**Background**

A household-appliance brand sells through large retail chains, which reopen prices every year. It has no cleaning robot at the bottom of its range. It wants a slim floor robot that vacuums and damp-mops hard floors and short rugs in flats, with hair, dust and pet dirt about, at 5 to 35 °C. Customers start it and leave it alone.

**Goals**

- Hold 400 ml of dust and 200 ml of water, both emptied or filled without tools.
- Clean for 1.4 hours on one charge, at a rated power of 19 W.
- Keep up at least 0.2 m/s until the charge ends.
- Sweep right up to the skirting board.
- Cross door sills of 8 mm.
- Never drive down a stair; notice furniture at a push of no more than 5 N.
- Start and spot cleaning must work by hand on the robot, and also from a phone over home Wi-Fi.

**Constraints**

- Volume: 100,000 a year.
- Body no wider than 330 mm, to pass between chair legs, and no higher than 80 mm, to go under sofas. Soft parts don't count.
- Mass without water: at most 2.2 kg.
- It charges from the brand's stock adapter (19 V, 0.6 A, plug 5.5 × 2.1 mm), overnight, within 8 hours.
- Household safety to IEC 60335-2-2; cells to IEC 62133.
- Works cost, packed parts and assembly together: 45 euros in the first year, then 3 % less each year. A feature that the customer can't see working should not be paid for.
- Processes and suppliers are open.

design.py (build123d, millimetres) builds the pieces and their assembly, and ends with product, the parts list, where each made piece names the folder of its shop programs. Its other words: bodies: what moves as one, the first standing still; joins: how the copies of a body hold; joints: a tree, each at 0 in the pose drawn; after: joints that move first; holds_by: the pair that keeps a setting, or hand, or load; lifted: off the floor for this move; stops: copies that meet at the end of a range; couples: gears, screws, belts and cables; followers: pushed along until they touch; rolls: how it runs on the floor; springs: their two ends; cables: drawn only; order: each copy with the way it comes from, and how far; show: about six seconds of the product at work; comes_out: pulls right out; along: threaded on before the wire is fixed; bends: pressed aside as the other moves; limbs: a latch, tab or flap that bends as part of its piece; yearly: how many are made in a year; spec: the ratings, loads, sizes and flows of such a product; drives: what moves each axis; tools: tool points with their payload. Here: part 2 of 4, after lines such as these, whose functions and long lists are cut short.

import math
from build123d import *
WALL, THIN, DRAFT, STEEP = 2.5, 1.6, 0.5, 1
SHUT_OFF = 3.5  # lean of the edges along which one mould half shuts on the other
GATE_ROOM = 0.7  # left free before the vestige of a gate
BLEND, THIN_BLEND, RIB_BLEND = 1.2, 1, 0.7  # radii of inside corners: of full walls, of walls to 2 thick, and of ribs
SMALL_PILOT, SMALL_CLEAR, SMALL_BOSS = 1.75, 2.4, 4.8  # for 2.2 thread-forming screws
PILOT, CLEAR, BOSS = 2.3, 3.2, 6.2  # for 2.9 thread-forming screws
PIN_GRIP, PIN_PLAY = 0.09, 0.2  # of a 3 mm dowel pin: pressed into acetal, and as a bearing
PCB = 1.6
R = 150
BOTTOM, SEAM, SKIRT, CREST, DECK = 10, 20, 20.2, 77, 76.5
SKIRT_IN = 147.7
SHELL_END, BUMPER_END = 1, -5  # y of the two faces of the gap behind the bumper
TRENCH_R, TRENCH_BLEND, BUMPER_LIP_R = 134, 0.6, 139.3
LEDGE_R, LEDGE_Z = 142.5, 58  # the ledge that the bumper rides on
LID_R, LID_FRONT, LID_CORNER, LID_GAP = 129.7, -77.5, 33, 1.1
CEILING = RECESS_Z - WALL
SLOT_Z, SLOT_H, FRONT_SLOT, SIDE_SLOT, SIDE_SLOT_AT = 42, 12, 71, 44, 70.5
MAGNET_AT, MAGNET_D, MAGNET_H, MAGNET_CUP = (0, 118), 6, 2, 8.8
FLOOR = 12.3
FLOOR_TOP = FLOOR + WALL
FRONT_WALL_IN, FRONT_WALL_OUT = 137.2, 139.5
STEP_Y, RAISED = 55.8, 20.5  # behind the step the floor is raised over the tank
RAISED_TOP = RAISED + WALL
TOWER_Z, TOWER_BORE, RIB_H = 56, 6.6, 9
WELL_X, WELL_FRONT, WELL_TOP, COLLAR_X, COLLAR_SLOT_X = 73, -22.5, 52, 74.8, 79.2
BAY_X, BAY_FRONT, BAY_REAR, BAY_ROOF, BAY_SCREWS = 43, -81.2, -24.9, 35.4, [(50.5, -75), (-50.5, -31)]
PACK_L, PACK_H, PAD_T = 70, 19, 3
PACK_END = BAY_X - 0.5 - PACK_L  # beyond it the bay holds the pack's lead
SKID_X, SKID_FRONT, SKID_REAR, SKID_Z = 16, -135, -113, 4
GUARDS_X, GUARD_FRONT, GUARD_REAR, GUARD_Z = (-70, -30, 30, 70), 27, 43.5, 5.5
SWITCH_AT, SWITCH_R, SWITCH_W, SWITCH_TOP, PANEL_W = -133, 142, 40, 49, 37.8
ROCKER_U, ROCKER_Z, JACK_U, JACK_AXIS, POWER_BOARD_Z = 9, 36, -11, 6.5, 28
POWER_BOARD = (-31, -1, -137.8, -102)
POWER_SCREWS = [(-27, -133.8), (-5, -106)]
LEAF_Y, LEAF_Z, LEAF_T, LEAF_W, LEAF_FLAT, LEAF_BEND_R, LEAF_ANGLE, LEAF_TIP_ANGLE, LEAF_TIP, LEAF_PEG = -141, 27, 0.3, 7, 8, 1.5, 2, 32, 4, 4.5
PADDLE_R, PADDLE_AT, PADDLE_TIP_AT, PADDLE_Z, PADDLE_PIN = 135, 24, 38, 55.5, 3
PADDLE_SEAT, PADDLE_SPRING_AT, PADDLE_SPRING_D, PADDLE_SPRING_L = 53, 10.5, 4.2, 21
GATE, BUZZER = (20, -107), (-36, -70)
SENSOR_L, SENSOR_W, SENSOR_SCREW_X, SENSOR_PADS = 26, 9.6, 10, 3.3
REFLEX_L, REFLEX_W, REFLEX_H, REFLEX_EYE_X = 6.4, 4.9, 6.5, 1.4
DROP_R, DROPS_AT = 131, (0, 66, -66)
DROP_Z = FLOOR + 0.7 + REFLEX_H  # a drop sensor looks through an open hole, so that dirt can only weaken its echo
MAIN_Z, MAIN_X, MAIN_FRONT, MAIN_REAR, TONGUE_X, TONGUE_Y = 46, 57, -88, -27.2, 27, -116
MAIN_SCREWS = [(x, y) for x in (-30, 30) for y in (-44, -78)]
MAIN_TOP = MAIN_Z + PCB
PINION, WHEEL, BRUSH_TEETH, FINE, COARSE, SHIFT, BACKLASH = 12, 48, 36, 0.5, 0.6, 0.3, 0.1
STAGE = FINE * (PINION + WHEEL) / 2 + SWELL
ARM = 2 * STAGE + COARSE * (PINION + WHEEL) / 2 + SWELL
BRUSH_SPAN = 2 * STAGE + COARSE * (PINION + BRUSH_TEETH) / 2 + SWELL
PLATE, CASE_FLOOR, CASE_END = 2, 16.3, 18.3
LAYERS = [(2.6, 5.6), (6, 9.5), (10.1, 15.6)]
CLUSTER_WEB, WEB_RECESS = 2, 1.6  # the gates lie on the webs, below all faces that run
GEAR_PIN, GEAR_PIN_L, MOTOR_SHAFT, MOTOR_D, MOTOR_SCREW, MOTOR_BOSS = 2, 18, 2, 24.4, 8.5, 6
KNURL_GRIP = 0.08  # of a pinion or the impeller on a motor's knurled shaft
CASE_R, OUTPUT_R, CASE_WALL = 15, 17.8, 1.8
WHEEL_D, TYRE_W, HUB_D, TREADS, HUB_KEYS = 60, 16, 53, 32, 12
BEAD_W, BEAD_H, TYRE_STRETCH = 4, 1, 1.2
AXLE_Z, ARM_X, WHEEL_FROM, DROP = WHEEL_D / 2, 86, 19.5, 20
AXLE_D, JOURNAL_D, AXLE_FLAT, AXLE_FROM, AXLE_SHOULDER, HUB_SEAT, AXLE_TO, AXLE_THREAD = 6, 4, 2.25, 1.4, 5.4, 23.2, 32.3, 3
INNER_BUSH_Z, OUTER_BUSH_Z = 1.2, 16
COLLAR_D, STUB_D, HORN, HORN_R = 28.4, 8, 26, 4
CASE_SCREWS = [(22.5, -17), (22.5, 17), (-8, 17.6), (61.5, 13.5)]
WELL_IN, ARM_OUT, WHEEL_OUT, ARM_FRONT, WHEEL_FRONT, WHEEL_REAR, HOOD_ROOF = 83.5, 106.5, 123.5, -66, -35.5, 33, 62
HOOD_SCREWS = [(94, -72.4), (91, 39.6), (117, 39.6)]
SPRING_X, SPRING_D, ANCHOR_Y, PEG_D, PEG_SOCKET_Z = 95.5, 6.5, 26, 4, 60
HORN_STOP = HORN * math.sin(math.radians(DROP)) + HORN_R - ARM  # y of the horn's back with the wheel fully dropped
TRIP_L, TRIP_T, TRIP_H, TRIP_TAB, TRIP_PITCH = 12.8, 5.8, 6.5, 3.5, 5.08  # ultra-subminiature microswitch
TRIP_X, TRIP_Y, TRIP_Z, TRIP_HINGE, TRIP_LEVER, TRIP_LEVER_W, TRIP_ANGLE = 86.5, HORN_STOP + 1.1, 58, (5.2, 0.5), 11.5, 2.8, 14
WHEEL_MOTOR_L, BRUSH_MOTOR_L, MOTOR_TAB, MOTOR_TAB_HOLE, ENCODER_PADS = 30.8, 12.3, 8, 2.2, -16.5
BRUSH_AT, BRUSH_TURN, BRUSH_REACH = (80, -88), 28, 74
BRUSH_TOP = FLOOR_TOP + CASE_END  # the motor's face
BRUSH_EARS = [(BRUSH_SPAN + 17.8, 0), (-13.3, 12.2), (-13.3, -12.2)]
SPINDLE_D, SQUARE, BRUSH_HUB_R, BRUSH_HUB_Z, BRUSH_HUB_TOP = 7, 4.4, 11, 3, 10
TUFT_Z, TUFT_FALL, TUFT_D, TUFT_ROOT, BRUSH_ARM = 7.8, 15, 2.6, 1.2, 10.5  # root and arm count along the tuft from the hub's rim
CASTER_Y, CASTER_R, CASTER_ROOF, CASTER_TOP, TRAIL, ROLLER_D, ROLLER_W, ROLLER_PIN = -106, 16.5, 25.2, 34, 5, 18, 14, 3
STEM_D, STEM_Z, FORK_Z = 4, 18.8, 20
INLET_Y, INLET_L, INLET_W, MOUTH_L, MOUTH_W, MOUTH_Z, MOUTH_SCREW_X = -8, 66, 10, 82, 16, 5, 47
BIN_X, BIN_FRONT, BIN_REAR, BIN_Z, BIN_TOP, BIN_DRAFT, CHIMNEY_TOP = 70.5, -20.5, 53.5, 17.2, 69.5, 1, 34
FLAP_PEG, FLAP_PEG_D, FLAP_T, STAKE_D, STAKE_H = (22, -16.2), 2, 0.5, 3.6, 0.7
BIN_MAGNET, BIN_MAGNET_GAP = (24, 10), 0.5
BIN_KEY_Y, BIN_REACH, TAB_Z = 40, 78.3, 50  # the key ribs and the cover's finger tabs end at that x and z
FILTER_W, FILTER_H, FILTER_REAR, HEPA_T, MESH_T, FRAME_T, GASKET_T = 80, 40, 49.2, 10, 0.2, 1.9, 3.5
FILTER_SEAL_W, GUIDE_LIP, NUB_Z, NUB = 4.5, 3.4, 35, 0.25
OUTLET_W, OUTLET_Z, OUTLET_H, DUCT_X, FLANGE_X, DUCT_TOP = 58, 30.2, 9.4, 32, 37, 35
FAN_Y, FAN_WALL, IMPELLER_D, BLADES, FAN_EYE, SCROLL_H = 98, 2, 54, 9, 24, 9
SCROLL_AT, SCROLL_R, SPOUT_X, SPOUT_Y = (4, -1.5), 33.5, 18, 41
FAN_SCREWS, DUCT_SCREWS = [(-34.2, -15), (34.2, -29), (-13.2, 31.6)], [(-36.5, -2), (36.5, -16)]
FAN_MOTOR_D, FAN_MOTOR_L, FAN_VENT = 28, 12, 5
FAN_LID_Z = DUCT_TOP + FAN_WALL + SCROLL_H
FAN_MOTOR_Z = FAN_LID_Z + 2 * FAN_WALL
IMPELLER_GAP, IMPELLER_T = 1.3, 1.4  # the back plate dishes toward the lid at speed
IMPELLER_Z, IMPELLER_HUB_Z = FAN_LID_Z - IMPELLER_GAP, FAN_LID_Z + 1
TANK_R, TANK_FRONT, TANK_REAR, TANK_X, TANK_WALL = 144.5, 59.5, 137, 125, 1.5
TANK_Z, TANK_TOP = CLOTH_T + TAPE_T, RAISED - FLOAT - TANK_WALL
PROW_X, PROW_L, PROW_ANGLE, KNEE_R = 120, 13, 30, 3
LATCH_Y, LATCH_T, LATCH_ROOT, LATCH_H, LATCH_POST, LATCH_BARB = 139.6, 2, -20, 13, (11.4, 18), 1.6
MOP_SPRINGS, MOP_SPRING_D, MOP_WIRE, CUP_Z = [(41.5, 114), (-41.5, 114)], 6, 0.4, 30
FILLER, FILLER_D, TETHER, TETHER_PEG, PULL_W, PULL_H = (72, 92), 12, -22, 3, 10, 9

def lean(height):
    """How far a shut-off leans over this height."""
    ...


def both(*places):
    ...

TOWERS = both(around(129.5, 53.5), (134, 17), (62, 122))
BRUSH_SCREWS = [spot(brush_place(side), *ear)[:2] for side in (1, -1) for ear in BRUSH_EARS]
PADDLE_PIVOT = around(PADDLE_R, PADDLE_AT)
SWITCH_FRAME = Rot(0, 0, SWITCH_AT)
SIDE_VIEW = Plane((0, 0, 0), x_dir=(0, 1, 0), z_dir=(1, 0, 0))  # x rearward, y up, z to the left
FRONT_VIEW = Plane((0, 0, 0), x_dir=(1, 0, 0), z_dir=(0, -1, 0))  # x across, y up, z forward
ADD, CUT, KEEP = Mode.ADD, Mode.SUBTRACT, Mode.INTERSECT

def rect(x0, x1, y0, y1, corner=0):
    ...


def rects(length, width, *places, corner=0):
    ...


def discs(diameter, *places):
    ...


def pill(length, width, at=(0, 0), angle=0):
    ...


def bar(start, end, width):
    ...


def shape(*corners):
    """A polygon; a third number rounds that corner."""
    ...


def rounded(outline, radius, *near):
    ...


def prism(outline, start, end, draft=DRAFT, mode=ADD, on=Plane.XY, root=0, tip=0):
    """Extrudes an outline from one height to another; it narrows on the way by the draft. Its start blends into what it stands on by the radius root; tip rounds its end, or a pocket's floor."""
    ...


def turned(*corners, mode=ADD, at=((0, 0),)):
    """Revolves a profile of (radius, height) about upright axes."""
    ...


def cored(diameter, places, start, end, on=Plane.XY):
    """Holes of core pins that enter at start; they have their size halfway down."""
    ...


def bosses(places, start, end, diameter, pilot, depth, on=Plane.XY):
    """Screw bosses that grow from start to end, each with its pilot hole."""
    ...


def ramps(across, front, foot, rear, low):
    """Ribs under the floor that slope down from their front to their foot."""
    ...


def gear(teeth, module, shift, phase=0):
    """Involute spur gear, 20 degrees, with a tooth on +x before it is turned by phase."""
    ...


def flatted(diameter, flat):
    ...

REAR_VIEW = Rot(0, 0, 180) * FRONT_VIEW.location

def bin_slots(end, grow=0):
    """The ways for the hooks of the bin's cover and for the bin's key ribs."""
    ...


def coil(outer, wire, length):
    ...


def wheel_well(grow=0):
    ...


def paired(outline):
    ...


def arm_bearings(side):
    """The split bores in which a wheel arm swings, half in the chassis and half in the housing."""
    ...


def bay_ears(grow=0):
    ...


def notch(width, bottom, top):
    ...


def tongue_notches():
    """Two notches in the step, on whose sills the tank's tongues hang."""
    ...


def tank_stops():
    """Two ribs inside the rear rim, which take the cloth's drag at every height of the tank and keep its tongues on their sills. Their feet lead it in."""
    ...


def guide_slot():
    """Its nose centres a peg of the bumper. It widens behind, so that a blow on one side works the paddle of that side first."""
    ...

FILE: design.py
def make_chassis():
    ahead, behind = rect(-R - 5, R + 5, -R - 5, SHELL_END + 2.5), rect(-R - 5, R + 5, SHELL_END + 0.3, R + 5)
    over_tank, lip_r = rect(-R, R, STEP_Y + WALL, R), SKIRT_IN - 0.2
    notches, stops = tongue_notches(), tank_stops()
    with BuildPart() as wall:
        foot = FRONT_WALL_IN - 2 * BLEND
        turned((foot, FLOOR), (FRONT_WALL_OUT, FLOOR), (FRONT_WALL_OUT, FLOOR_TOP), (FRONT_WALL_OUT - 0.4, LEDGE_Z), (FRONT_WALL_IN + 0.4, LEDGE_Z), (FRONT_WALL_IN, FLOOR_TOP, BLEND), (foot, FLOOR_TOP))
        prism(ahead, FLOOR_TOP, LEDGE_Z, mode=KEEP)
        prism(notch(33, SLOT_Z - 7, LEDGE_Z), TRENCH_R, R, 0, CUT, FRONT_VIEW)  # room for the obstacle sensors and the paddles
        for side in (1, -1):
            prism(notch(48, SLOT_Z - 7, LEDGE_Z), LID_R, R, 0, CUT, Rot(0, 0, side * (SIDE_SLOT_AT - 0.5)) * FRONT_VIEW.location)
            prism(notch(54, PADDLE_SEAT - 0.5, LEDGE_Z), LID_R, R, 0, CUT, Rot(0, 0, side * (PADDLE_AT + 5)) * FRONT_VIEW.location)
    with BuildPart() as trough:  # between the rear rim and the step
        prism(discs(2 * SKIRT_IN + 0.2), SEAM, FLOOR_TOP, 1, tip=BLEND)
        prism(rect(-R, R, SHELL_END + 2.5, R), SEAM, FLOOR, 1, KEEP)
        prism(rect(-R, R, -R, STEP_Y), SEAM, FLOOR_TOP, 1, KEEP, tip=BLEND)
    with BuildPart() as ribs:  # of the raised floor
        grid = rects(THIN, 2 * R, *both((50, 0)), (95, 0)) + rects(2 * R, THIN, (0, 78), (0, 106))
        clear = rect(-49, 49, 0, R) + SWITCH_FRAME * rect(POWER_BOARD[0] - 2, 23, -R - 30, POWER_BOARD[3] + 3)
        prism((grid & rect(-R, R, STEP_Y + 1.2, R)) - clear, RAISED_TOP, RAISED_TOP + RIB_H, root=RIB_BLEND)
        prism(discs(2 * lip_r - 2), RAISED, RAISED_TOP + RIB_H + 1, mode=KEEP)
    with BuildPart() as upstand:  # it locates the top shell
        prism(discs(2 * lip_r - 0.2), RAISED_TOP, RAISED_TOP + RIB_H + 3)
        prism(discs(2 * lip_r - 4.4), RAISED_TOP + RIB_H + 3, RAISED_TOP, mode=CUT, tip=THIN_BLEND)
        prism(over_tank - SWITCH_FRAME * rect(-23, 23, -R, -R / 2), RAISED_TOP, RAISED_TOP + RIB_H + 3, mode=KEEP)
    with BuildPart() as chassis:
        # rear rim, floor and the raised floor over the tank
        turned((0, BOTTOM), (R - 0.1, BOTTOM, 1), (R, SEAM), (0, SEAM))
        prism(behind, SEAM, BOTTOM, mode=KEEP)
        prism(discs(2 * SKIRT_IN) & rect(-R, R, SHELL_END + 2.5, R), BOTTOM, FLOOR, 0, CUT)
        prism(discs(2 * FRONT_WALL_OUT), BOTTOM, FLOOR, 0, CUT)
        add(trough.part, mode=CUT)
        prism(discs(2 * FRONT_WALL_IN + 2) & rect(-R, R, -5, 10), SEAM, FLOOR_TOP, 0, CUT)
        prism(discs(2 * FRONT_WALL_OUT), FLOOR, FLOOR_TOP, 0)
        prism(discs(2 * lip_r) & rect(-R, R, STEP_Y, R), SEAM, RAISED_TOP, 1)
        prism(discs(2 * SKIRT_IN - 0.2) & over_tank, FLOOR, SEAM - WALL, 1, CUT)
        add(stops)
        add(wall.part)
        # bin well with the inlet, the notches for the duct and the bin sensor, and the bin's seats
        prism(rect(-WELL_X - 2.5, WELL_X + 2.5, WELL_FRONT - 2.5, STEP_Y + 2.5, 8), FLOOR_TOP, WELL_TOP, root=BLEND)
        prism(discs(2 * (lip_r - WALL)) & over_tank, FLOOR, RAISED, 1, CUT, tip=BLEND)
        prism(rect(-WELL_X - 0.35, WELL_X + 0.35, WELL_FRONT - 0.35, STEP_Y + 0.35, 6), WELL_TOP, FLOOR_TOP, mode=CUT, tip=BLEND)
        prism(rect(-FLANGE_X - 0.45, FLANGE_X + 0.45, STEP_Y - 2, STEP_Y + 5), WELL_TOP, RAISED_TOP, mode=CUT)
        prism(rect(-5, 5, WELL_FRONT - 5, WELL_FRONT + 2), WELL_TOP, MAIN_TOP, mode=CUT)
        prism(rects(1.6, 3, *both((50, WELL_FRONT + 0.3))) + rects(4, 1.6, *both((WELL_X - 0.1, 0), (WELL_X - 0.1, 35))), FLOOR_TOP, AXLE_Z)
        prism(rects(8, 1.6, *both((60, -12), (60, 44))), FLOOR_TOP, BIN_Z, 0)
        prism(rects(INLET_L, INLET_W, (0, INLET_Y), corner=3) + discs(SMALL_CLEAR, *both((MOUTH_SCREW_X, INLET_Y))), FLOOR, FLOOR_TOP, 0, CUT)
        prism(discs(SMALL_BOSS, *both((MOUTH_SCREW_X, INLET_Y))), FLOOR_TOP, FLOOR + 2, 0, CUT)
        prism(discs(MAGNET_CUP, *both(BIN_MAGNET)), FLOOR_TOP, BIN_Z - BIN_MAGNET_GAP, 0)
        prism(discs(MAGNET_D + 0.1, *both(BIN_MAGNET)), BIN_Z, BIN_Z - BIN_MAGNET_GAP - MAGNET_H, 0, CUT)
        prism(bin_slots(COLLAR_SLOT_X), WELL_TOP, TAB_Z - 1.5, mode=CUT)
        # battery bay, open from below, with openings to the pack's socket and the buzzer, and two stops for the pack
        prism(rect(-BAY_X - WALL, BAY_X + WALL, BAY_FRONT - WALL, BAY_REAR + 1, 3), FLOOR_TOP, BAY_ROOF + WALL, root=BLEND)
        prism(rects(14, 13, *[(x - math.copysign(0.6, x), y) for x, y in BAY_SCREWS], corner=2), FLOOR_TOP, FLOOR_TOP + 2, 0)
        prism(rect(-BAY_X, BAY_X, BAY_FRONT, BAY_REAR, 1), FLOOR, BAY_ROOF, mode=CUT, tip=RIB_BLEND)  # a larger radius would meet the pack
        prism(bay_ears(0.3), FLOOR, FLOOR + 2, 0, CUT)
        prism(rect(1 - BAY_X, -17, -39.5, BAY_REAR - 1, 1) + discs(12.8, BUZZER), BAY_ROOF - RIB_BLEND, BAY_ROOF + WALL, 0, CUT)
        prism(rects(THIN, 6, (PACK_END - 1.1, BAY_FRONT + 2.5), (PACK_END - 1.1, -45)), BAY_ROOF, BAY_ROOF - 10)
        prism(discs(BOSS, *BAY_SCREWS), FLOOR_TOP + 2, FLOOR + 10.5)
        cored(PILOT, BAY_SCREWS, FLOOR + 2, FLOOR + 10.5)
        bosses(MAIN_SCREWS, BAY_ROOF + WALL, MAIN_Z, BOSS, PILOT, 9)
        # caster cup and socket
        prism(discs(2 * (CASTER_R + 2), (0, CASTER_Y)), FLOOR_TOP, CASTER_ROOF + 2, root=THIN_BLEND, tip=2)
        prism(discs(2 * CASTER_R, (0, CASTER_Y)), FLOOR, CASTER_ROOF, mode=CUT, tip=THIN_BLEND)
        prism(discs(STEM_D + 4.4, (0, CASTER_Y)), CASTER_ROOF + 2, CASTER_TOP)
        cored(STEM_D + 0.2, [(0, CASTER_Y)], CASTER_ROOF, CASTER_TOP)
        ramps((-SKID_X, SKID_X), SKID_FRONT, SKID_REAR - 5, SKID_REAR, SKID_Z)  # they lift the front on to a sill, so that the caster meets a step of only 4
        ramps(GUARDS_X, GUARD_FRONT, GUARD_REAR - 3, GUARD_REAR, GUARD_Z)  # they lead a sill on to the tank's prow, below the edge of the cloth
        # wheel wells with the anchors of the springs, which are tied to the wall and held at the top by the housing
        prism(paired(wheel_well(WALL + 0.2)), FLOOR_TOP, AXLE_Z, root=BLEND)
        prism(paired(wheel_well(0.15)), AXLE_Z, FLOOR_TOP, mode=CUT)
        prism(paired(wheel_well(-0.1) - rect(WELL_IN - 1, ARM_X + WHEEL_FROM - 2, ANCHOR_Y - 5.5, WHEEL_REAR + 1)), FLOOR, FLOOR_TOP, 0, CUT)
        prism(paired(rect(SPRING_X - PEG_D / 2 - 0.1, SPRING_X + PEG_D / 2 + 0.1, ANCHOR_Y - 4.5, WHEEL_REAR - 0.2)), FLOOR_TOP, AXLE_Z + HORN - SPRING_D / 2 - 0.3)
        prism(rects(PEG_D + 0.2, WALL, *both((SPRING_X, WHEEL_REAR))), FLOOR_TOP, AXLE_Z)
        prism(discs(PEG_D, *both((SPRING_X, ANCHOR_Y))), AXLE_Z + HORN - SPRING_D, HOOD_ROOF + 1)
        prism(discs(PEG_D - 0.24, *both((SPRING_X, ANCHOR_Y))), HOOD_ROOF + 1, HOOD_ROOF + 1.8, 35)
        for side in (1, -1):
            arm_bearings(side)
        prism(rects(BOSS - 1.6, 3.6, *both(*[(x, y - math.copysign(3.4, y)) for x, y in HOOD_SCREWS])), FLOOR_TOP, AXLE_Z)
        bosses(both(*HOOD_SCREWS), FLOOR_TOP, AXLE_Z, BOSS, PILOT, 15)
        # ribs of the floors
        webs = paired(rect(BAY_X + 1, WELL_IN - 1, ARM_FRONT - 4.8, ARM_FRONT - 3.2) + rect(WHEEL_OUT + 1, TOWERS[1][0] - 4.4, TOWERS[1][1] - 0.8, TOWERS[1][1] + 0.8)
                      + rects(THIN, STEP_Y - WHEEL_REAR, *[(x, (STEP_Y + WHEEL_REAR) / 2 + 1) for x, _ in HOOD_SCREWS[1:]]))
        prism(webs - discs(BOSS - 0.6, *both(*HOOD_SCREWS)), FLOOR_TOP, RAISED_TOP - 0.5, root=RIB_BLEND)
        add(ribs.part)
        add(upstand.part)
        # tank: notches for its tongues, slot for its latch, cups for its springs and for the plug's tab
        add(notches, mode=CUT)
        prism(rect(LATCH_POST[0] - 0.9, LATCH_POST[1] + 0.9, TANK_REAR, LATCH_Y + LATCH_T + 0.3), RAISED, RAISED_TOP, 0, CUT)
        prism(discs(MOP_SPRING_D + 5.6, *MOP_SPRINGS) + discs(PULL_W + 11, FILLER), RAISED_TOP, CUP_Z + 2, root=THIN_BLEND)
        prism(discs(MOP_SPRING_D + 1.8, *MOP_SPRINGS) + discs(PULL_W + 7, FILLER), RAISED, CUP_Z, mode=CUT, tip=RIB_BLEND)
        prism(discs(MOP_SPRING_D - 2 * MOP_WIRE + 0.08, *MOP_SPRINGS), CUP_Z, CUP_Z - 3)  # the spring's end coil grips this peg
        prism(discs(2.4, *MOP_SPRINGS), CUP_Z + 2, CUP_Z - 1.2, mode=CUT)
        # cable clips in the channels beside the bin well
        clips = both(((WELL_X + WELL_IN) / 2, -10), ((WELL_X + WELL_IN) / 2, 25))
        prism(rects(9, 1.5, *clips), FLOOR_TOP, AXLE_Z - 1)
        prism(rects(3.8, 3, *clips), AXLE_Z, RAISED_TOP, mode=CUT)
        # seats of the brush drives, drop sensors, fan and power board
        bosses(BRUSH_SCREWS, FLOOR_TOP, BRUSH_TOP - 2 * PLATE, SMALL_BOSS - 0.2, SMALL_PILOT, 13)
        prism(discs(SPINDLE_D + 4.4, *both(BRUSH_AT)), FLOOR, FLOOR_TOP, 0, CUT)
        for angle in DROPS_AT:
            bosses(both((SENSOR_SCREW_X, -DROP_R)), FLOOR_TOP, DROP_Z, SMALL_BOSS, SMALL_PILOT, 5.6, Rot(0, 0, angle))
            prism(rects(REFLEX_L + 0.4, REFLEX_W + 0.4, (0, -DROP_R), corner=1.2), FLOOR, FLOOR_TOP, 0, CUT, Rot(0, 0, angle))
        bosses([(x, FAN_Y + y) for x, y in DUCT_SCREWS], RAISED_TOP, RAISED_TOP + 7.5, BOSS, PILOT, 8.3)
        bosses(POWER_SCREWS, RAISED_TOP, POWER_BOARD_Z, SMALL_BOSS, SMALL_PILOT, 5.8, SWITCH_FRAME)
        # grooved posts for the switch panel
        prism(rects(4.4, 6, *both((PANEL_W / 2 + 0.3, 1 - SWITCH_R))), RAISED_TOP, SWITCH_TOP, on=SWITCH_FRAME)
        prism(rects(PANEL_W + 0.7, 2.6, (0, 1 - SWITCH_R)), SWITCH_TOP, RAISED_TOP, mode=CUT, on=SWITCH_FRAME)
        # bumper: guide slots, seat of the leaf, posts of the paddles and cradles of their springs
        prism(paired(guide_slot()), FLOOR, FLOOR_TOP, 0, CUT)
        prism(rects(14, LEAF_W, (0, LEAF_Z), corner=1), FRONT_WALL_IN + 1, -LEAF_Y, 0, on=FRONT_VIEW)
        prism(discs(1.8, (LEAF_PEG, LEAF_Z)), -LEAF_Y, 1.2 - LEAF_Y, 0, on=FRONT_VIEW)
        prism(rect(-SMALL_BOSS / 2, SMALL_BOSS / 2, -FRONT_WALL_IN - 1, 1.2 - FRONT_WALL_IN), FLOOR_TOP, LEAF_Z + SMALL_BOSS / 2)
        prism(discs(SMALL_PILOT, (0, LEAF_Z)), -LEAF_Y, FRONT_WALL_IN - 1.5, 0, CUT, FRONT_VIEW)
        prism(discs(7, *both(PADDLE_PIVOT)), FLOOR_TOP, PADDLE_SEAT)
        prism(discs(4.2, *both(PADDLE_PIVOT)), FLOOR, PADDLE_SEAT - 2, mode=CUT)
        prism(discs(PADDLE_PIN, *both(PADDLE_PIVOT)), PADDLE_SEAT, LEDGE_Z - 0.4, 0)
        for side in (1, -1):
            cradle = Rot(0, 0, side * PADDLE_SPRING_AT)
            prism(rects(PADDLE_SPRING_D + 4, 3.6, (0, 0.2 - FRONT_WALL_IN)), FLOOR_TOP, LEDGE_Z - 0.5, on=cradle)
            prism(rect(-PADDLE_SPRING_D / 2 - 0.15, PADDLE_SPRING_D / 2 + 0.15, -FRONT_WALL_IN - 0.35, 4 - FRONT_WALL_IN), LEDGE_Z, PADDLE_Z - PADDLE_SPRING_D / 2 - 0.1, mode=CUT, on=cradle)
        # towers for the six screws of the top shell
        prism(discs(TOWER_BORE + 3.8, *TOWERS[:2], *TOWERS[3:5]), FLOOR_TOP, TOWER_Z, root=RIB_BLEND)
        prism(discs(TOWER_BORE + 3.7, TOWERS[2], TOWERS[5]), RAISED_TOP, TOWER_Z, root=RIB_BLEND)
        prism(discs(TOWER_BORE + 0.6, *TOWERS), FLOOR, TOWER_Z - 2, mode=CUT)
        prism(discs(CLEAR, *TOWERS), TOWER_Z - 2, TOWER_Z, 0, CUT)
    return chassis.part


def make_switch_panel():
    with BuildPart() as panel:
        prism(rect(-PANEL_W / 2, PANEL_W / 2, RAISED_TOP, CEILING - 0.1, 1), 0, -2, 0)
        prism(rects(13, 19.2, (ROCKER_U, ROCKER_Z)), 0, -2, 0, CUT)  # standard cut-out of a 21 x 15 rocker switch
        prism(discs(8, (JACK_U, POWER_BOARD_Z + PCB + JACK_AXIS)), 0, -2, 0, CUT)  # for a 5.5 x 2.1 plug
    return panel.part


def make_battery_cover():
    sound_holes = discs(2, *[(BUZZER[0] + x, BUZZER[1] + y) for x in (-3.5, 0, 3.5) for y in (-3.5, 0, 3.5)])
    with BuildPart() as cover:
        prism(rect(-BAY_X + 0.3, BAY_X - 0.3, BAY_FRONT + 0.3, BAY_REAR - 0.3, 1.5) + bay_ears(), 0, 2, 0)
        prism(rects(2 * BAY_X - 5, 1.3, (0, BAY_FRONT + 1.2), (0, BAY_REAR - 1.2)), 2, 5.5)
        prism(discs(CLEAR, *BAY_SCREWS) + sound_holes, 0, 2, 0, CUT)
    return cover.part


def make_battery_pad():
    with BuildPart() as pad:
        prism(rects(24, 44, corner=3), 0, PAD_T, 0)
    return pad.part


def main_outline():
    return [(side * x, y, 2) for side in (1, -1) for x, y in ((MAIN_X, MAIN_REAR), (MAIN_X, MAIN_FRONT), (TONGUE_X, MAIN_FRONT), (TONGUE_X, TONGUE_Y))[::side]]


def make_main_board():
    with BuildPart() as board:
        prism(shape(*main_outline()) - discs(CLEAR, *MAIN_SCREWS), 0, PCB, 0)
    return board.part


def make_power_board():
    with BuildPart() as board:
        prism(rect(*POWER_BOARD, 1.5) - discs(SMALL_CLEAR, *POWER_SCREWS), 0, PCB, 0)
    return board.part


# ---- Gears that the wheel and brush drives share
def make_motor_pinion():
    with BuildPart() as pinion:
        prism(gear(PINION, FINE, SHIFT) - discs(MOTOR_SHAFT - KNURL_GRIP), LAYERS[0][0] - 0.3, LAYERS[0][1] + 0.3, 0)
    return pinion.part


def cluster(layer, module):
    """A wheel of 48 teeth in one layer with a pinion of 12 in the next."""
    low, high = LAYERS[layer]
    with BuildPart() as gears:
        prism(gear(WHEEL, FINE, -SHIFT, 180 / WHEEL), low, high, 0)
        prism(discs(19) - discs(6), low, high - CLUSTER_WEB, 0, CUT)
        prism(gear(PINION, module, SHIFT), high, LAYERS[layer + 1][1] + 0.3, 0)
        prism(discs(4.4), low, low - 0.25, 0)
        prism(discs(GEAR_PIN + 0.1), 0, CASE_END, 0, CUT)
    return gears.part


def make_first_gear():
    return cluster(0, FINE)


def make_second_gear():
    return cluster(1, COARSE)


GEAR_PINS = [(STAGE, 0), (2 * STAGE, 0)]


def gear_seats(end):
    """In a gear case: what the two clusters stand on, and the bores of their pins."""
    prism(discs(5.4, GEAR_PINS[0]), CASE_FLOOR, LAYERS[1][1] + 0.5)
    prism(discs(5, GEAR_PINS[1]), CASE_FLOOR, LAYERS[2][1] + 0.5, 0)
    prism(discs(GEAR_PIN - 0.03, *GEAR_PINS), PLATE, end, 0, CUT)


def motor_seat(clear):
    """In a motor plate: the motor's holes, and the blind bores that locate the plate on the pins."""
    prism(discs(4.4, *GEAR_PINS), 0, -1.2, 0)
    prism(discs(4.4, GEAR_PINS[1]), PLATE, LAYERS[0][1], STEEP)
    prism(discs(GEAR_PIN + 0.04, *GEAR_PINS), -0.2, CASE_END, 0, CUT)
    prism(discs(MOTOR_BOSS + 0.1) + discs(clear, (0, MOTOR_SCREW), (0, -MOTOR_SCREW)), 0, PLATE, 0, CUT)


# ---- Wheel modules
def belt(small, large, span):
    """The outline round two circles, the smaller at the origin."""
    lean = (large - small) / span
    x, y = -lean, math.sqrt(1 - lean**2)
    with BuildSketch() as sketch:
        with BuildLine():
            ThreePointArc((small * x, small * y), (-small, 0), (small * x, -small * y))
            Line((small * x, -small * y), (span + large * x, -large * y))
            ThreePointArc((span + large * x, -large * y), (span + large, 0), (span + large * x, large * y))
            Line((span + large * x, large * y), (small * x, small * y))
        make_face()
    return sketch.sketch


def arm_outline(inset=0):
    return belt(CASE_R - inset, OUTPUT_R - inset, ARM)


def arm_ears():
    return discs(SMALL_BOSS + 0.4, *CASE_SCREWS) + bar(CASE_SCREWS[2], (-5, 11), SMALL_BOSS + 0.2)


def horn():
    return shape((-10, 9), (-9.5, 19), (-2.5, HORN + 2.5), (HORN_R - 0.2, HORN - 0.5), (8, 11)) + discs(2 * HORN_R, (0, HORN))


def make_left_gear_case():
    with BuildPart() as case:
        prism(arm_outline(), PLATE, CASE_END, STEEP, tip=CASE_END - CASE_FLOOR)
        prism(horn(), PLATE, PLATE + 3, STEEP)
        prism(discs(SMALL_BOSS + 0.4, *CASE_SCREWS), PLATE, PLATE + 10, STEEP)
        prism(discs(PEG_D + 0.1, (0, HORN)), PLATE + 3, SPRING_X - ARM_X + 4.7)  # the spring hooks on here
        prism(discs(STUB_D + 4), CASE_END, ARM_OUT - ARM_X - 0.2, 0)
        prism(discs(STUB_D), ARM_OUT - ARM_X - 0.2, ARM_OUT - ARM_X + 2.6, 0)
        prism(discs(AXLE_D + 7.6, (ARM, 0)), CASE_END, HUB_SEAT - 0.3, root=THIN_BLEND)
        prism(arm_outline(CASE_WALL), PLATE, CASE_FLOOR, STEEP, CUT, tip=THIN_BLEND)
        prism(discs(STUB_D - 3.4), CASE_FLOOR, ARM_OUT - ARM_X + 1, mode=CUT)
        cored(AXLE_D + 3.95, [(ARM, 0)], CASE_FLOOR, OUTER_BUSH_Z + 6)  # seat of the 6 x 10 x 6 bush
        prism(discs(AXLE_D + 0.5, (ARM, 0)), CASE_FLOOR, HUB_SEAT, 0, CUT)
        cored(SMALL_PILOT, CASE_SCREWS, PLATE, PLATE + 8.5)
        prism(discs(5, *GEAR_PINS), CASE_END, GEAR_PIN_L + 1, 0)
        gear_seats(GEAR_PIN_L)
    return case.part


def make_right_gear_case():
    return mirror(make_left_gear_case(), Plane.XZ)


def make_left_motor_plate():
    with BuildPart() as plate:
        prism(arm_outline(), PLATE, 0, STEEP)
        prism(arm_ears(), PLATE, 0, STEEP)
        prism(horn(), PLATE, 0, STEEP)  # works the wheel-drop switch
        prism(discs(SMALL_CLEAR, *CASE_SCREWS), 0, PLATE, 0, CUT)
        prism(discs(2 * CASE_R - 0.2), 0, WELL_IN - ARM_X + 0.2, STEEP)
        prism(discs(COLLAR_D), WELL_IN - ARM_X + 0.2, WELL_IN - ARM_X - 2.6, STEEP)  # trunnion round the motor
        prism(discs(MOTOR_D + 0.6), WELL_IN - ARM_X - 2.6, 0, STEEP, CUT, tip=RIB_BLEND)
        prism(discs(JOURNAL_D + 7.2, (ARM, 0)), PLATE, INNER_BUSH_Z + 4, root=RIB_BLEND)
        prism(discs(JOURNAL_D + 7.2, (ARM, 0)), 0, -0.5, 0)
        cored(JOURNAL_D + 3.95, [(ARM, 0)], INNER_BUSH_Z + 4, INNER_BUSH_Z)  # seat of the 4 x 8 x 4 bush
        motor_seat(3.2)
    return plate.part


def make_right_motor_plate():
    return mirror(make_left_motor_plate(), Plane.XZ)


def make_wheel_gear():
    low, high = LAYERS[2]
    with BuildPart() as wheel:
        prism(gear(WHEEL, COARSE, -SHIFT, 180 / WHEEL), low, high, 0)
        prism(discs(23), low, low + WEB_RECESS, 0, CUT)
        prism(discs(23), high, high - WEB_RECESS, 0, CUT)
        prism(discs(AXLE_D + 3.6), high + 0.2, AXLE_SHOULDER)
        prism(flatted(AXLE_D - 0.08, AXLE_FLAT), AXLE_SHOULDER, high + 0.2, 0, CUT)
    return wheel.part


AXLE_FIT, AXLE_CHAMFER, AXLE_TAP, AXLE_DRILL = 0.03, 0.3, 7, 9
AXLE_FLATS = [(AXLE_SHOULDER, LAYERS[2][1] + 0.2), (HUB_SEAT, AXLE_TO)]


def make_axle():
    small, large, edge, core = (JOURNAL_D - AXLE_FIT) / 2, (AXLE_D - AXLE_FIT) / 2, AXLE_CHAMFER, (AXLE_THREAD - 0.5) / 2
    with BuildPart() as axle:
        turned((0, AXLE_FROM), (small - edge, AXLE_FROM), (small, AXLE_FROM + edge), (small, AXLE_SHOULDER), (large - edge, AXLE_SHOULDER), (large, AXLE_SHOULDER + edge),
               (large, AXLE_TO - edge), (large - edge, AXLE_TO), (AXLE_THREAD / 2, AXLE_TO), (AXLE_THREAD / 2, AXLE_TO - AXLE_TAP), (core, AXLE_TO - AXLE_TAP),
               (core, AXLE_TO - AXLE_DRILL), (0, AXLE_TO - AXLE_DRILL - 0.75))
        for start, end in AXLE_FLATS:
            prism(rect(-AXLE_D, AXLE_D, AXLE_FLAT, AXLE_D), start, end, 0, CUT)
    return axle.part


HUB_END = AXLE_TO - 0.15  # the screw clamps its washers on the steel, and the hub is captive under them


def hub_keys(grow=0):
    with BuildSketch() as keys, PolarLocations(HUB_D / 2 - 0.3, HUB_KEYS):
        Rectangle(2.4 + grow, 2 + grow)
    return keys.sketch


RIM_MIDDLE = WHEEL_FROM + TYRE_W / 2


def bead(high=BEAD_H):
    """Section of the rib round the hub that keeps the tyre on sideways."""
    foot, top, flank = HUB_D / 2 - 1, HUB_D / 2 + high, 0.6
    return [(foot, RIM_MIDDLE - BEAD_W / 2), (top, RIM_MIDDLE - BEAD_W / 2 + flank), (top, RIM_MIDDLE + BEAD_W / 2 - flank), (foot, RIM_MIDDLE + BEAD_W / 2)]


def make_wheel_hub():
    inner, outer, seat = WHEEL_FROM, WHEEL_FROM + TYRE_W, HUB_END
    with BuildSketch() as spokes, PolarLocations(HUB_D / 4 + 1.4, 6):
        Rectangle(HUB_D / 2 - 5.2, 1.4)
    with BuildPart() as hub:
        for end in (inner, outer):
            prism(discs(HUB_D + 0.2), RIM_MIDDLE, end, STEEP)
            prism(hub_keys(), RIM_MIDDLE, end + math.copysign(0.5, RIM_MIDDLE - end), STEEP)
        turned(*bead())
        prism(discs(HUB_D - 3.7), inner, outer - 2, 0.7, CUT, tip=THIN_BLEND)
        prism(spokes.sketch, outer - 2, HUB_SEAT + 2, root=RIB_BLEND)
        prism(discs(13), outer - 2, seat - 2, 0)
        prism(discs(AXLE_D + 4.2), seat - 2, HUB_SEAT, STEEP)
        prism(discs(9), outer, seat, 1, CUT)
        prism(flatted(AXLE_D + 0.2, AXLE_FLAT + 0.11), HUB_SEAT, seat, 0.6, CUT)
    return hub.part


def make_tyre():
    with BuildSketch() as grooves, PolarLocations(WHEEL_D / 2, TREADS, 180 / TREADS):
        Rectangle(3, 2)  # half of its length cuts into the tyre
    with BuildPart() as tyre:
        bore = (HUB_D + 0.2 - TYRE_STRETCH) / 2
        turned((bore, WHEEL_FROM), (WHEEL_D / 2, WHEEL_FROM, 0.8), (WHEEL_D / 2, WHEEL_FROM + TYRE_W, 0.8), (bore, WHEEL_FROM + TYRE_W))
        turned(*bead(BEAD_H - TYRE_STRETCH / 2), mode=CUT)
        prism(grooves.sketch + hub_keys(0.05), WHEEL_FROM, WHEEL_FROM + TYRE_W, 0, CUT)
    return tyre.part


def trip_pocket():
    """The wheel-drop switch's seat in the left housing, with the ways of its lever and its wires."""
    slot, back, top, low = TRIP_LEVER_W / 2 + 0.5, TRIP_Y + TRIP_H + TRIP_TAB + 5.5, HOOD_ROOF + 2, TRIP_Z - TRIP_L / 2
    mouth = slot + lean(top - low)
    seat = rects(TRIP_T + 0.14, TRIP_H + 0.14, (TRIP_X, TRIP_Y + TRIP_H / 2))
    with BuildPart() as pocket:
        prism(seat + rect(TRIP_X - slot, TRIP_X + slot, TRIP_Y, back) + rect(WELL_IN - WALL - 1, TRIP_X, back - 6, back), top, low)
        prism(rect(TRIP_X - mouth, TRIP_X + mouth, HORN_STOP - 3.7, TRIP_Y + 2), top, low, SHUT_OFF)
    return pocket.part

def make_left_wheel_housing():
    pocket, anchor = trip_pocket(), [(SPRING_X, ANCHOR_Y)]
    with BuildPart() as housing:
        prism(wheel_well(WALL + 0.05), AXLE_Z, HOOD_ROOF + 2, tip=2)
        for x, y in HOOD_SCREWS:
            prism(bar((x, y), (x, y - math.copysign(4, y)), BOSS + 0.4), AXLE_Z, AXLE_Z + 2, 0)
        prism(wheel_well(0.2), AXLE_Z, HOOD_ROOF, mode=CUT, tip=RIB_BLEND)
        prism(discs(CLEAR, *HOOD_SCREWS), AXLE_Z, AXLE_Z + 2, 0, CUT)
        prism(rect(ARM_X + 14.5, ARM_X + 16.3, -7, 7), HOOD_ROOF, AXLE_Z + OUTPUT_R - 0.1)  # the robot's weight rests on the arm here
        prism(rect(WELL_IN - 1, ARM_X + PLATE + 3.5, HORN_STOP - 0.07, pocket.bounding_box().max.Y + THIN), HOOD_ROOF, TRIP_Z - TRIP_L / 2 - 1.4)  # its front is the stop of the drop
        add(pocket, mode=CUT)
        prism(rect(ARM_X + 14.5, ARM_X + 16.3, -ARM - HORN_R, HORN_STOP), HOOD_ROOF, AXLE_Z + HORN - 4)  # keeps the spring's hook on its peg
        prism(discs(PEG_D + 4, *anchor), HOOD_ROOF, PEG_SOCKET_Z, 0)  # socket for the top of the spring's anchor
        cored(PEG_D - 0.1, anchor, PEG_SOCKET_Z, HOOD_ROOF + 2)
        prism(discs(PEG_D + 0.6, *anchor), PEG_SOCKET_Z, PEG_SOCKET_Z + 0.5, 40, CUT)
        arm_bearings(1)
    return housing.part


def make_right_wheel_housing():
    return mirror(make_left_wheel_housing(), Plane.YZ)


SPRING_WIRE, SPRING_L = 0.7, ARM + ANCHOR_Y - PEG_D - 0.05


def make_arm_spring():
    return coil(SPRING_D, SPRING_WIRE, SPRING_L)


def make_encoder_board():
    with BuildPart() as board:
        outline = rounded(discs(24) + rect(ENCODER_PADS - 2.5, 0, -8.5, 8.5, 1.5), 1, (-8.5, 8.5), (-8.5, -8.5))
        prism(outline - discs(MOTOR_BOSS + 0.6) - discs(MOTOR_TAB_HOLE, (0, MOTOR_TAB), (0, -MOTOR_TAB)), 0, PCB, 0)
    return board.part


# ---- Side brushes
def brush_outline(inset=0):
    return pill(BRUSH_SPAN + 2 * (CASE_R - inset), 2 * (CASE_R - inset), (BRUSH_SPAN / 2, 0))


def brush_ears():
    inward = lambda x, y: (x - 5, y) if x > 0 else (x * 0.7, y * 0.7)
    return Sketch() + [bar(ear, inward(*ear), SMALL_BOSS + 0.4) for ear in BRUSH_EARS]


def make_brush_case():
    with BuildPart() as case:
        prism(brush_outline(), PLATE, CASE_END, STEEP, tip=CASE_END - CASE_FLOOR)
        prism(brush_ears() - discs(SMALL_CLEAR, *BRUSH_EARS), PLATE, 2 * PLATE, 0)
        prism(discs(SPINDLE_D + 4, (BRUSH_SPAN, 0)), CASE_END, BRUSH_TOP - BRUSH_HUB_TOP - 1.5, STEEP)
        prism(brush_outline(CASE_WALL), PLATE, CASE_FLOOR, STEEP, CUT, tip=THIN_BLEND)
        prism(discs(SPINDLE_D + 0.3, (BRUSH_SPAN, 0)), CASE_FLOOR, BRUSH_TOP, 0.7, CUT)
        gear_seats(CASE_END)
    return case.part


def make_brush_motor_plate():
    with BuildPart() as plate:
        prism(brush_outline() + brush_ears() - discs(SMALL_CLEAR, *BRUSH_EARS), 0, PLATE, 0)
        prism(discs(6, (BRUSH_SPAN, 0)), PLATE, LAYERS[0][1])
        prism(discs(3.1, (BRUSH_SPAN, 0)), PLATE, LAYERS[0][1], 0, CUT)
        prism(discs(2, (BRUSH_SPAN, 0)), PLATE, PLATE - GATE_ROOM, 0, CUT)  # clears the gate on the spindle's tip
        motor_seat(2.2)
    return plate.part


CLICK_Z = 8  # height of the ledge that the brush clicks on to


def click_window():
    return rect(-1.2, 1.2, BRUSH_TOP - CLICK_Z - 1.7, BRUSH_TOP - CLICK_Z)


def make_brush_gear():
    low, high = LAYERS[2]
    with BuildPart() as spindle:
        prism(gear(BRUSH_TEETH, COARSE, -SHIFT, 180 / BRUSH_TEETH), low, high, 0)
        prism(discs(16) - discs(5.4), low, high - 2.2, mode=CUT)
        prism(discs(3), low, PLATE + 0.2)
        prism(discs(SPINDLE_D + 2), high, CASE_FLOOR - 0.2, 0)
        prism(discs(SPINDLE_D), CASE_FLOOR - 0.2, BRUSH_TOP - BRUSH_HUB_TOP, 0)
        prism(rects(SQUARE, SQUARE, corner=0.5), BRUSH_TOP - BRUSH_HUB_TOP, BRUSH_TOP - BRUSH_HUB_Z - 0.6)
        prism(discs(2.2), BRUSH_TOP, low + 2, mode=CUT)
        prism(click_window(), -SQUARE, SQUARE, 0, CUT, FRONT_VIEW)
    return spindle.part


def tuft_axis(side=1):
    """z runs out along a tuft's socket, from the hub's rim."""
    return Rot(0, 0, 90 - side * 90) * Pos(BRUSH_HUB_R, 0, TUFT_Z) * Rot(0, 90 + TUFT_FALL, 0)


BRUSH_HUB_FLOOR = BRUSH_HUB_Z + THIN


def click_taper():
    """Front view of the hub's click arms, which narrow from their roots to their barbs."""
    heights = BRUSH_HUB_FLOOR, BRUSH_HUB_TOP
    return shape(*[(side * (0.9 + lean(CLICK_Z - z)), z) for side in SIDES for z in heights[::side]])


def make_brush_hub():
    floor, flat = BRUSH_HUB_FLOOR, SQUARE / 2 + 0.05
    with BuildPart() as arms:  # they click into the spindle
        barb = [(flat, floor), (flat + 0.9, floor), (flat + 0.8, CLICK_Z + 1.5), (flat + 0.1, CLICK_Z + 1.5), (flat - 0.5, CLICK_Z + 0.45), (flat - 0.5, CLICK_Z + 0.2), (flat, CLICK_Z)]
        prism(paired(shape(*barb)), -SQUARE, SQUARE, 0, on=Plane.YZ)
        prism(click_taper(), -SQUARE, SQUARE, 0, KEEP, FRONT_VIEW)
    with BuildPart() as hub:
        turned((0, BRUSH_HUB_Z), (BRUSH_HUB_R - 0.4, BRUSH_HUB_Z, 1.5), (BRUSH_HUB_R, TUFT_Z), (BRUSH_HUB_R - 0.1, BRUSH_HUB_TOP - 0.5), (0, BRUSH_HUB_TOP - 0.5))
        for side in (1, -1):
            prism(discs(TUFT_D + 2.2), -1, BRUSH_ARM, 0, on=tuft_axis(side))
        prism(discs(18.6), BRUSH_HUB_TOP, floor, mode=CUT)
        prism(rects(THIN, 18.8, *both((flat + THIN / 2, 0))), floor, BRUSH_HUB_TOP)  # the spindle's square drives these two walls
        prism(rects(2 * flat, 2 * flat), BRUSH_HUB_Z, floor, 0, CUT)
        add(arms.part)
        for side in (1, -1):
            prism(discs(TUFT_D), TUFT_ROOT, BRUSH_ARM, 0, CUT, tuft_axis(side))
    return hub.part


def make_felt_washer():
    with BuildPart() as washer:
        prism(discs(14) - discs(SPINDLE_D - 0.2), 0, 1.8, 0)
    return washer.part


# ---- Caster
def make_caster_fork():
    cheek = ROLLER_W / 2 + 1.6
    with BuildPart() as fork:
        turned((0, FORK_Z), (13.3, FORK_Z, 0.8), (13.4, 14), (14.9, 14), (15, FORK_Z + 2), (0, FORK_Z + 2))
        prism(discs(STEM_D + 4), FORK_Z + 2, CASTER_ROOF - 0.05)
        prism(rects(2.6, 10, *both((cheek, TRAIL))), FORK_Z, ROLLER_D / 2 - 3.8)
        prism(discs(STEM_D - 0.06), FORK_Z, CASTER_ROOF, 0, CUT)
        prism(discs(ROLLER_PIN - PIN_GRIP, (TRAIL, ROLLER_D / 2)), -cheek - 2, cheek + 2, 0, CUT, Plane.YZ)
    return fork.part


def make_caster_roller():
    half, top, bore = ROLLER_W / 2, ROLLER_D / 2, (ROLLER_PIN + PIN_PLAY) / 2
    side = lambda s: [(top - 0.9, s * (half - 0.5)), (top - 2.4, s * (half - 0.5)), (top - 2.6, s), (bore + 1.8, s), (bore + 1.7, s * half), (bore, s * half)]
    with BuildPart() as roller:
        turned((top + 0.08, 0, 10), *side(1), *side(-1)[::-1])
    return roller.part


STEM_HEAD, STEM_L, STEM_GROOVE = (7, FORK_Z - STEM_Z), 17.6, (3.2, CASTER_TOP + 0.1 - STEM_Z, CASTER_TOP + 0.75 - STEM_Z)


def stem_profile():
    head, high = STEM_HEAD
    return [(0, 0), (head / 2 - 0.3, 0), (head / 2, 0.3), (head / 2, high), (STEM_D / 2, high), (STEM_D / 2, STEM_L - 0.3), (STEM_D / 2 - 0.3, STEM_L), (0, STEM_L)]


def make_caster_stem():  # it goes into its socket with silicone grease, also on the fork's thrust face
    with BuildPart() as stem:
        turned(*stem_profile())
        prism(discs(STEM_D + 1) - discs(STEM_GROOVE[0]), *STEM_GROOVE[1:], 0, CUT)  # for a DIN 6799 clip
    return stem.part


# ---- Air path through mouth, bin, mesh, HEPA filter, duct and fan
def make_suction_mouth():
    with BuildPart() as mouth:
        prism(rects(MOUTH_L + 3.6, MOUTH_W + 3.6, corner=4), FLOOR, MOUTH_Z)
        prism(rects(2 * MOUTH_SCREW_X, 3), FLOOR, MOUTH_Z + 3)
        prism(discs(SMALL_BOSS + 0.2, *both((MOUTH_SCREW_X, 0))), FLOOR, MOUTH_Z + 1)
        ramps((-36, -12, 12, 36), -MOUTH_W / 2 - 8, -MOUTH_W / 2 - 1.7, -MOUTH_W / 2, MOUTH_Z)  # they lead it over a sill
        prism(rects(MOUTH_L, MOUTH_W, corner=3), MOUTH_Z, FLOOR - 1.8, 14, CUT)
        prism(rects(INLET_L, INLET_W, corner=3), MOUTH_Z, FLOOR, 0, CUT)
        prism(discs(SMALL_PILOT, *both((MOUTH_SCREW_X, 0))), FLOOR, FLOOR - 5, 0, CUT)
    return mouth.part


LIP_Z, LIP_T = 1, 1.5


def make_mouth_lip():
    with BuildPart() as lip:
        prism(rect(-MOUTH_L / 2 - 4, MOUTH_L / 2 + 4, LIP_Z, FLOOR - 0.3, 1), 0, LIP_T, 0)
    return lip.part


def gasket(length, width):
    with BuildPart() as foam:
        prism(rects(length + 9, width + 9, corner=5) - rects(length, width, corner=2), 0, GASKET_T, 0)
    return foam.part


def make_inlet_gasket():
    return gasket(INLET_L, INLET_W)


def make_outlet_gasket():
    return gasket(OUTLET_W, OUTLET_H)


def make_filter_seal():  # a frame on the back of the HEPA filter, which the bin's rear wall squeezes by a third
    frame = lambda inset: rect(inset - FILTER_W / 2, FILTER_W / 2 - inset, inset, FILTER_H - inset, 1)
    with BuildPart() as foam:
        prism(frame(0.2) - frame(0.2 + FILTER_SEAL_W), 0, GASKET_T, 0)
    return foam.part


BIN_WALL, LUG_Z, HOOK_Y, HOOK_W, HOOK_WINDOW = 2, 57, 16, 12, 2
BIN_FLARE = (BIN_TOP - BIN_Z) * math.tan(math.radians(BIN_DRAFT))


def bin_rim(inset=0):
    grow = BIN_FLARE - inset
    return rect(-BIN_X - grow, BIN_X + grow, BIN_FRONT - grow, BIN_REAR + grow, 6 + grow)


def outlet():
    return rects(OUTLET_W, OUTLET_H, (0, OUTLET_Z), corner=2)


FILTER_Z = BIN_Z + BIN_WALL
FILTERS = Pos(0, FILTER_REAR, FILTER_Z) * Rot(-BIN_DRAFT, 0, 0)  # they lean with the bin's rear wall
GUIDE_Y, GUIDE_TOP = FILTER_REAR - HEPA_T - MESH_T - FRAME_T, FILTER_Z + FILTER_H + 1.9  # the face that the mesh frame bears on, at the floor
NUB_Y = GUIDE_Y - NUB_Z * math.tan(math.radians(DRAFT))


def make_bin(staked=True):
    floor, guide = FILTER_Z, FILTER_W / 2 + 0.1
    with BuildPart() as box:
        prism(bin_rim(), BIN_TOP, BIN_Z, BIN_DRAFT)
        chamfer(box.edges().group_by(Axis.Z)[0], 1.4)  # leads it past the outlet's gasket
        prism(rects(3, HOOK_W + 2, *both((BIN_X + BIN_FLARE - 0.4, HOOK_Y))), BIN_TOP, LUG_Z)  # lugs for the cover's hooks
        prism(paired(rect(BIN_X - 0.5, BIN_REACH, BIN_KEY_Y - 1.1, BIN_KEY_Y + 1.1)), BIN_TOP, TAB_Z)  # key ribs: turned round, the bin lands on them 23 too high
        fillet(box.edges(Select.NEW).filter_by(lambda edge: edge.length > 10), THIN_BLEND)
        prism(bin_rim(BIN_WALL), BIN_TOP, floor, BIN_DRAFT, CUT, tip=THIN_BLEND)
        prism(discs(MAGNET_CUP, *both(BIN_MAGNET)), floor, floor + 1.5, 0)
        prism(discs(MAGNET_D + 0.1, *both(BIN_MAGNET)), BIN_Z, BIN_Z + MAGNET_H, 0, CUT)
        # chimney, with the pegs that are staked over its flap
        prism(rects(INLET_L + 3.6, INLET_W + 3.6, (0, INLET_Y), corner=4.8), floor, CHIMNEY_TOP, root=THIN_BLEND)
        prism(rects(3.4, 6.4, *both((FLAP_PEG[0], FLAP_PEG[1] - 0.4))), floor - 0.5, CHIMNEY_TOP)
        fillet(box.edges(Select.NEW).filter_by(lambda edge: edge.center().Z < CHIMNEY_TOP - 1), RIB_BLEND)
        head, under = STAKE_D if staked else FLAP_PEG_D, CHIMNEY_TOP + FLAP_T
        prism(discs(FLAP_PEG_D, *both(FLAP_PEG)), CHIMNEY_TOP, under, 0)
        prism(discs(head, *both(FLAP_PEG)), under, under + STAKE_H * (STAKE_D / head) ** 2, 0)
        prism(rects(INLET_L, INLET_W, (0, INLET_Y), corner=3), BIN_Z, CHIMNEY_TOP, mode=CUT)
        # guides of the two filters; the seal presses the mesh frame on to their nubs
        prism(paired(rect(guide, guide + 2.1, GUIDE_Y - 2.1, BIN_REAR - 0.2) + rect(guide - GUIDE_LIP, guide, GUIDE_Y - 2.1, GUIDE_Y)), floor - 0.5, GUIDE_TOP)
        fillet(box.edges(Select.NEW).filter_by(lambda edge: edge.center().Z < GUIDE_TOP - 1 and (abs(edge.center().X) > guide + 1 or edge.center().Y < GUIDE_Y - 0.5)), RIB_BLEND)  # the filters' seats stay square
        nub = Pos(NUB_Y, floor + NUB_Z) * shape((-0.5, 0), (0, 0), (NUB, 0.25), (NUB, 0.9), (0, 2.4), (-0.5, 2.4))
        for side in (1, -1):
            prism(nub, side * (guide - GUIDE_LIP + 0.5), side * (guide + 0.6), 0, on=SIDE_VIEW)
        prism(outlet(), BIN_REAR + 2, BIN_REAR - 3, 0, CUT, REAR_VIEW)
    return box.part


HOOK_X, HOOK_ROOT_W = BIN_X + BIN_FLARE + 1.25, HOOK_W + 2 * lean(BIN_TOP - LUG_Z)


def hook_taper():
    """Side view of the cover's hooks, which narrow from their roots to their tabs."""
    root, tab = HOOK_ROOT_W / 2, HOOK_ROOT_W / 2 - lean(BIN_TOP - TAB_Z)
    return shape((HOOK_Y - root, BIN_TOP), (HOOK_Y - tab, TAB_Z), (HOOK_Y + tab, TAB_Z), (HOOK_Y + root, BIN_TOP))


def make_bin_cover():
    top, hook = BIN_TOP + BIN_WALL, HOOK_X
    pockets = both((17, 14))
    with BuildPart() as hooks:  # they flare into tabs for a fingertip
        barb = [(hook, BIN_TOP), (hook + 1.3, BIN_TOP), (hook + 1.45, LUG_Z - 2), (BIN_REACH, TAB_Z + 1.2), (BIN_REACH, TAB_Z), (BIN_REACH - 1.2, TAB_Z),
                (hook + 0.4, LUG_Z - 3.2), (hook - 0.95, LUG_Z - 0.6), (hook - 0.95, LUG_Z - 0.05), (hook + 0.12, LUG_Z - 0.05)]
        prism(paired(shape(*barb)), -R, R, 0, on=FRONT_VIEW)
        prism(hook_taper(), -R, R, 0, KEEP, SIDE_VIEW)
    with BuildPart() as cover:
        prism(bin_rim() + rects(2 * hook + 2.6, HOOK_W + 6, (0, HOOK_Y), corner=1), BIN_TOP, top, 0)
        prism(bin_rim(BIN_WALL + 0.15) - bin_rim(BIN_WALL + 1.4), BIN_TOP, BIN_TOP - 2, 0)
        prism(rects(27.6, 25.6, *pockets, corner=6.8), BIN_TOP, top - 11.8, 2, root=THIN_BLEND, tip=THIN_BLEND + 1.8)  # finger pockets
        prism(rects(24, 22, *pockets, corner=5), top, top - 10, 2, CUT, tip=THIN_BLEND)
        prism(rects(2 * BIN_X - 10, 1.5, (0, GUIDE_Y - 4.5)) + rects(1.5, 8, *both((30, GUIDE_Y + 4))), BIN_TOP, BIN_TOP - 8, root=RIB_BLEND)  # they keep the cover flat and the filters down
        prism(rects(HOOK_WINDOW, HOOK_ROOT_W + 0.4, *both((hook - HOOK_WINDOW / 2, HOOK_Y))), BIN_TOP, top, 0, CUT)
        add(hooks.part)
    return cover.part


def make_bin_flap():
    with BuildPart() as flap:
        prism(rect(-INLET_L / 2 - 2, INLET_L / 2 + 2, FLAP_PEG[1] - 2.6, INLET_Y + INLET_W / 2 + 2, 1) - discs(FLAP_PEG_D + 0.1, *both(FLAP_PEG)), 0, FLAP_T, 0)
    return flap.part


def make_mesh_frame():
    high, wedge = FILTER_H + 1.5, math.tan(math.radians(BIN_DRAFT + DRAFT))  # it fills the taper between the guides and the rear wall
    thick = lambda y: FRAME_T + y * wedge
    with BuildPart() as frame:
        prism(rect(-FILTER_W / 2, FILTER_W / 2, 0, high, 1), 0, thick(high), 0)
        prism(shape((0, 0), (high, 0), (high, thick(high)), (0, FRAME_T)), -FILTER_W, FILTER_W, 0, KEEP, SIDE_VIEW)
        prism(rects(22, FILTER_H - 7, *[(k * 24.4, FILTER_H / 2) for k in (-1, 0, 1)], corner=2), 0, 2 * FRAME_T, 0, CUT)
        prism(rects(2 * GUIDE_LIP, 3, *both((FILTER_W / 2, NUB_Z + 1.1))), thick(NUB_Z) - NUB - 0.1, 2 * FRAME_T, 0, CUT)  # the guides' nubs click in here
        prism(rect(2 - FILTER_W / 2, FILTER_W / 2 - 2, FILTER_H + 0.1, high), 0, -5)  # this lip holds the HEPA filter down
    return frame.part


DUCT_FRONT = STEP_Y + 0.3 - FAN_Y


def duct_outline(inset=0, front=DUCT_FRONT + 1):
    return discs(2 * (DUCT_X - inset)) + rect(inset - DUCT_X, DUCT_X - inset, front, 0)


def make_fan_duct():
    ear = RAISED_TOP + 7.5
    with BuildPart() as duct:
        prism(duct_outline(), RAISED_TOP, DUCT_TOP)
        prism(discs(BOSS + 4.2, *DUCT_SCREWS), RAISED_TOP, ear + 2)
        prism(discs(BOSS + 0.2, *FAN_SCREWS), RAISED_TOP, DUCT_TOP)
        prism(duct_outline(FAN_WALL, DUCT_FRONT - WALL), DUCT_TOP, RAISED_TOP + FAN_WALL, 0.7, CUT, tip=THIN_BLEND)
        prism(rect(-FLANGE_X, FLANGE_X, DUCT_FRONT, DUCT_FRONT + WALL), RAISED_TOP, WELL_TOP)
        prism(discs(BOSS + 0.6, *DUCT_SCREWS), RAISED_TOP, ear, mode=CUT)
        prism(discs(CLEAR, *DUCT_SCREWS), ear, ear + 2, 0, CUT)
        cored(PILOT, FAN_SCREWS, DUCT_TOP, RAISED_TOP + FAN_WALL)
        prism(outlet(), DUCT_FRONT - 1, DUCT_FRONT + WALL + 0.5, 0, CUT, REAR_VIEW)
    return duct.part


def volute(grow=0, end=SPOUT_Y):
    x, y = SCROLL_AT
    return discs(2 * (SCROLL_R + grow), SCROLL_AT) + rect(SPOUT_X - grow, x + SCROLL_R + grow, y, end)


def fan_ears():
    return Sketch() + [bar(place, (Vector(place) + Vector(SCROLL_AT) * 0.2) * 0.8, BOSS + 0.2) for place in FAN_SCREWS]


def make_fan_scroll():
    floor, base = DUCT_TOP + FAN_WALL, volute(FAN_WALL) + fan_ears() + duct_outline(0, DUCT_FRONT + WALL)
    with BuildPart() as scroll:
        prism(volute(FAN_WALL - 0.05, SPOUT_Y - 0.05), floor, FAN_LID_Z, 1.5, root=THIN_BLEND)
        prism(base, DUCT_TOP, FAN_LID_Z, 0, KEEP)
        prism(base, DUCT_TOP, floor, 0)
        prism(discs(BOSS + 0.1, *FAN_SCREWS), floor, FAN_LID_Z, STEEP)
        prism(volute(0, SPOUT_Y + 2), FAN_LID_Z, floor, 1.5, CUT, tip=THIN_BLEND)
        prism(discs(CLEAR + 0.2, *FAN_SCREWS), FAN_LID_Z, DUCT_TOP, mode=CUT)
        prism(discs(FAN_EYE + 2), DUCT_TOP, floor, 29, CUT)
    return scroll.part


def make_fan_lid():
    with BuildPart() as lid:
        prism(volute(FAN_WALL) + fan_ears() - discs(CLEAR, *FAN_SCREWS), FAN_LID_Z, FAN_LID_Z + FAN_WALL, 0)
        prism(discs(30), FAN_LID_Z + FAN_WALL, FAN_MOTOR_Z, 0)
        prism(discs(25), FAN_LID_Z, FAN_LID_Z + FAN_WALL, 0, CUT)
        prism(discs(MOTOR_BOSS + 0.1) + discs(2.2, (0, MOTOR_SCREW), (0, -MOTOR_SCREW)), FAN_LID_Z, FAN_MOTOR_Z, 0, CUT)
        prism(discs(FAN_VENT, *both((MOTOR_SCREW, 0))), FAN_LID_Z, FAN_MOTOR_Z, 0, CUT)  # the impeller draws cooling air through the motor
    return lid.part


def make_impeller():
    back, tip = IMPELLER_Z, DUCT_TOP + FAN_WALL + 0.5
    with BuildSketch() as blade:  # curved backward, for a fan that turns anticlockwise from above
        with BuildLine():
            ThreePointArc(*[Vector(r, 0).rotate(Axis.Z, a) for r, a in ((FAN_EYE / 2 - 0.5, 0), (19, -32), (IMPELLER_D / 2 - 0.7, -58))])
        trace(line_width=1.2)
    with BuildPart() as impeller:
        prism(discs(IMPELLER_D), back, back - IMPELLER_T, 0)
        prism(Sketch() + [Rot(0, 0, 360 * k / BLADES) * blade.sketch for k in range(BLADES)], back - IMPELLER_T, tip, root=RIB_BLEND)
        prism(discs(IMPELLER_D), back, tip, 0, KEEP)
        prism(discs(6), back - IMPELLER_T, back - 6, 6, root=RIB_BLEND)
        prism(discs(5.4), back, IMPELLER_HUB_Z, 0)
        prism(discs(MOTOR_SHAFT - KNURL_GRIP), tip, FAN_MOTOR_Z, 0, CUT)
    return impeller.part


# ---- Water tank and mop
def tank_outline(inset=0):
    radius, x, y, rear = TANK_R - inset, TANK_X - inset, TANK_FRONT + inset, TANK_REAR - inset
    return rounded(discs(2 * radius) & rect(-x, x, y, rear), 4 - inset, *both((x, y), (x, math.sqrt(radius**2 - x**2))))


KNEE_Z = TANK_Z + KNEE_R
PROW = Pos(0, TANK_FRONT, KNEE_Z) * Rot(-PROW_ANGLE, 0, 0)  # at the centre of the knee, with -y up the slope
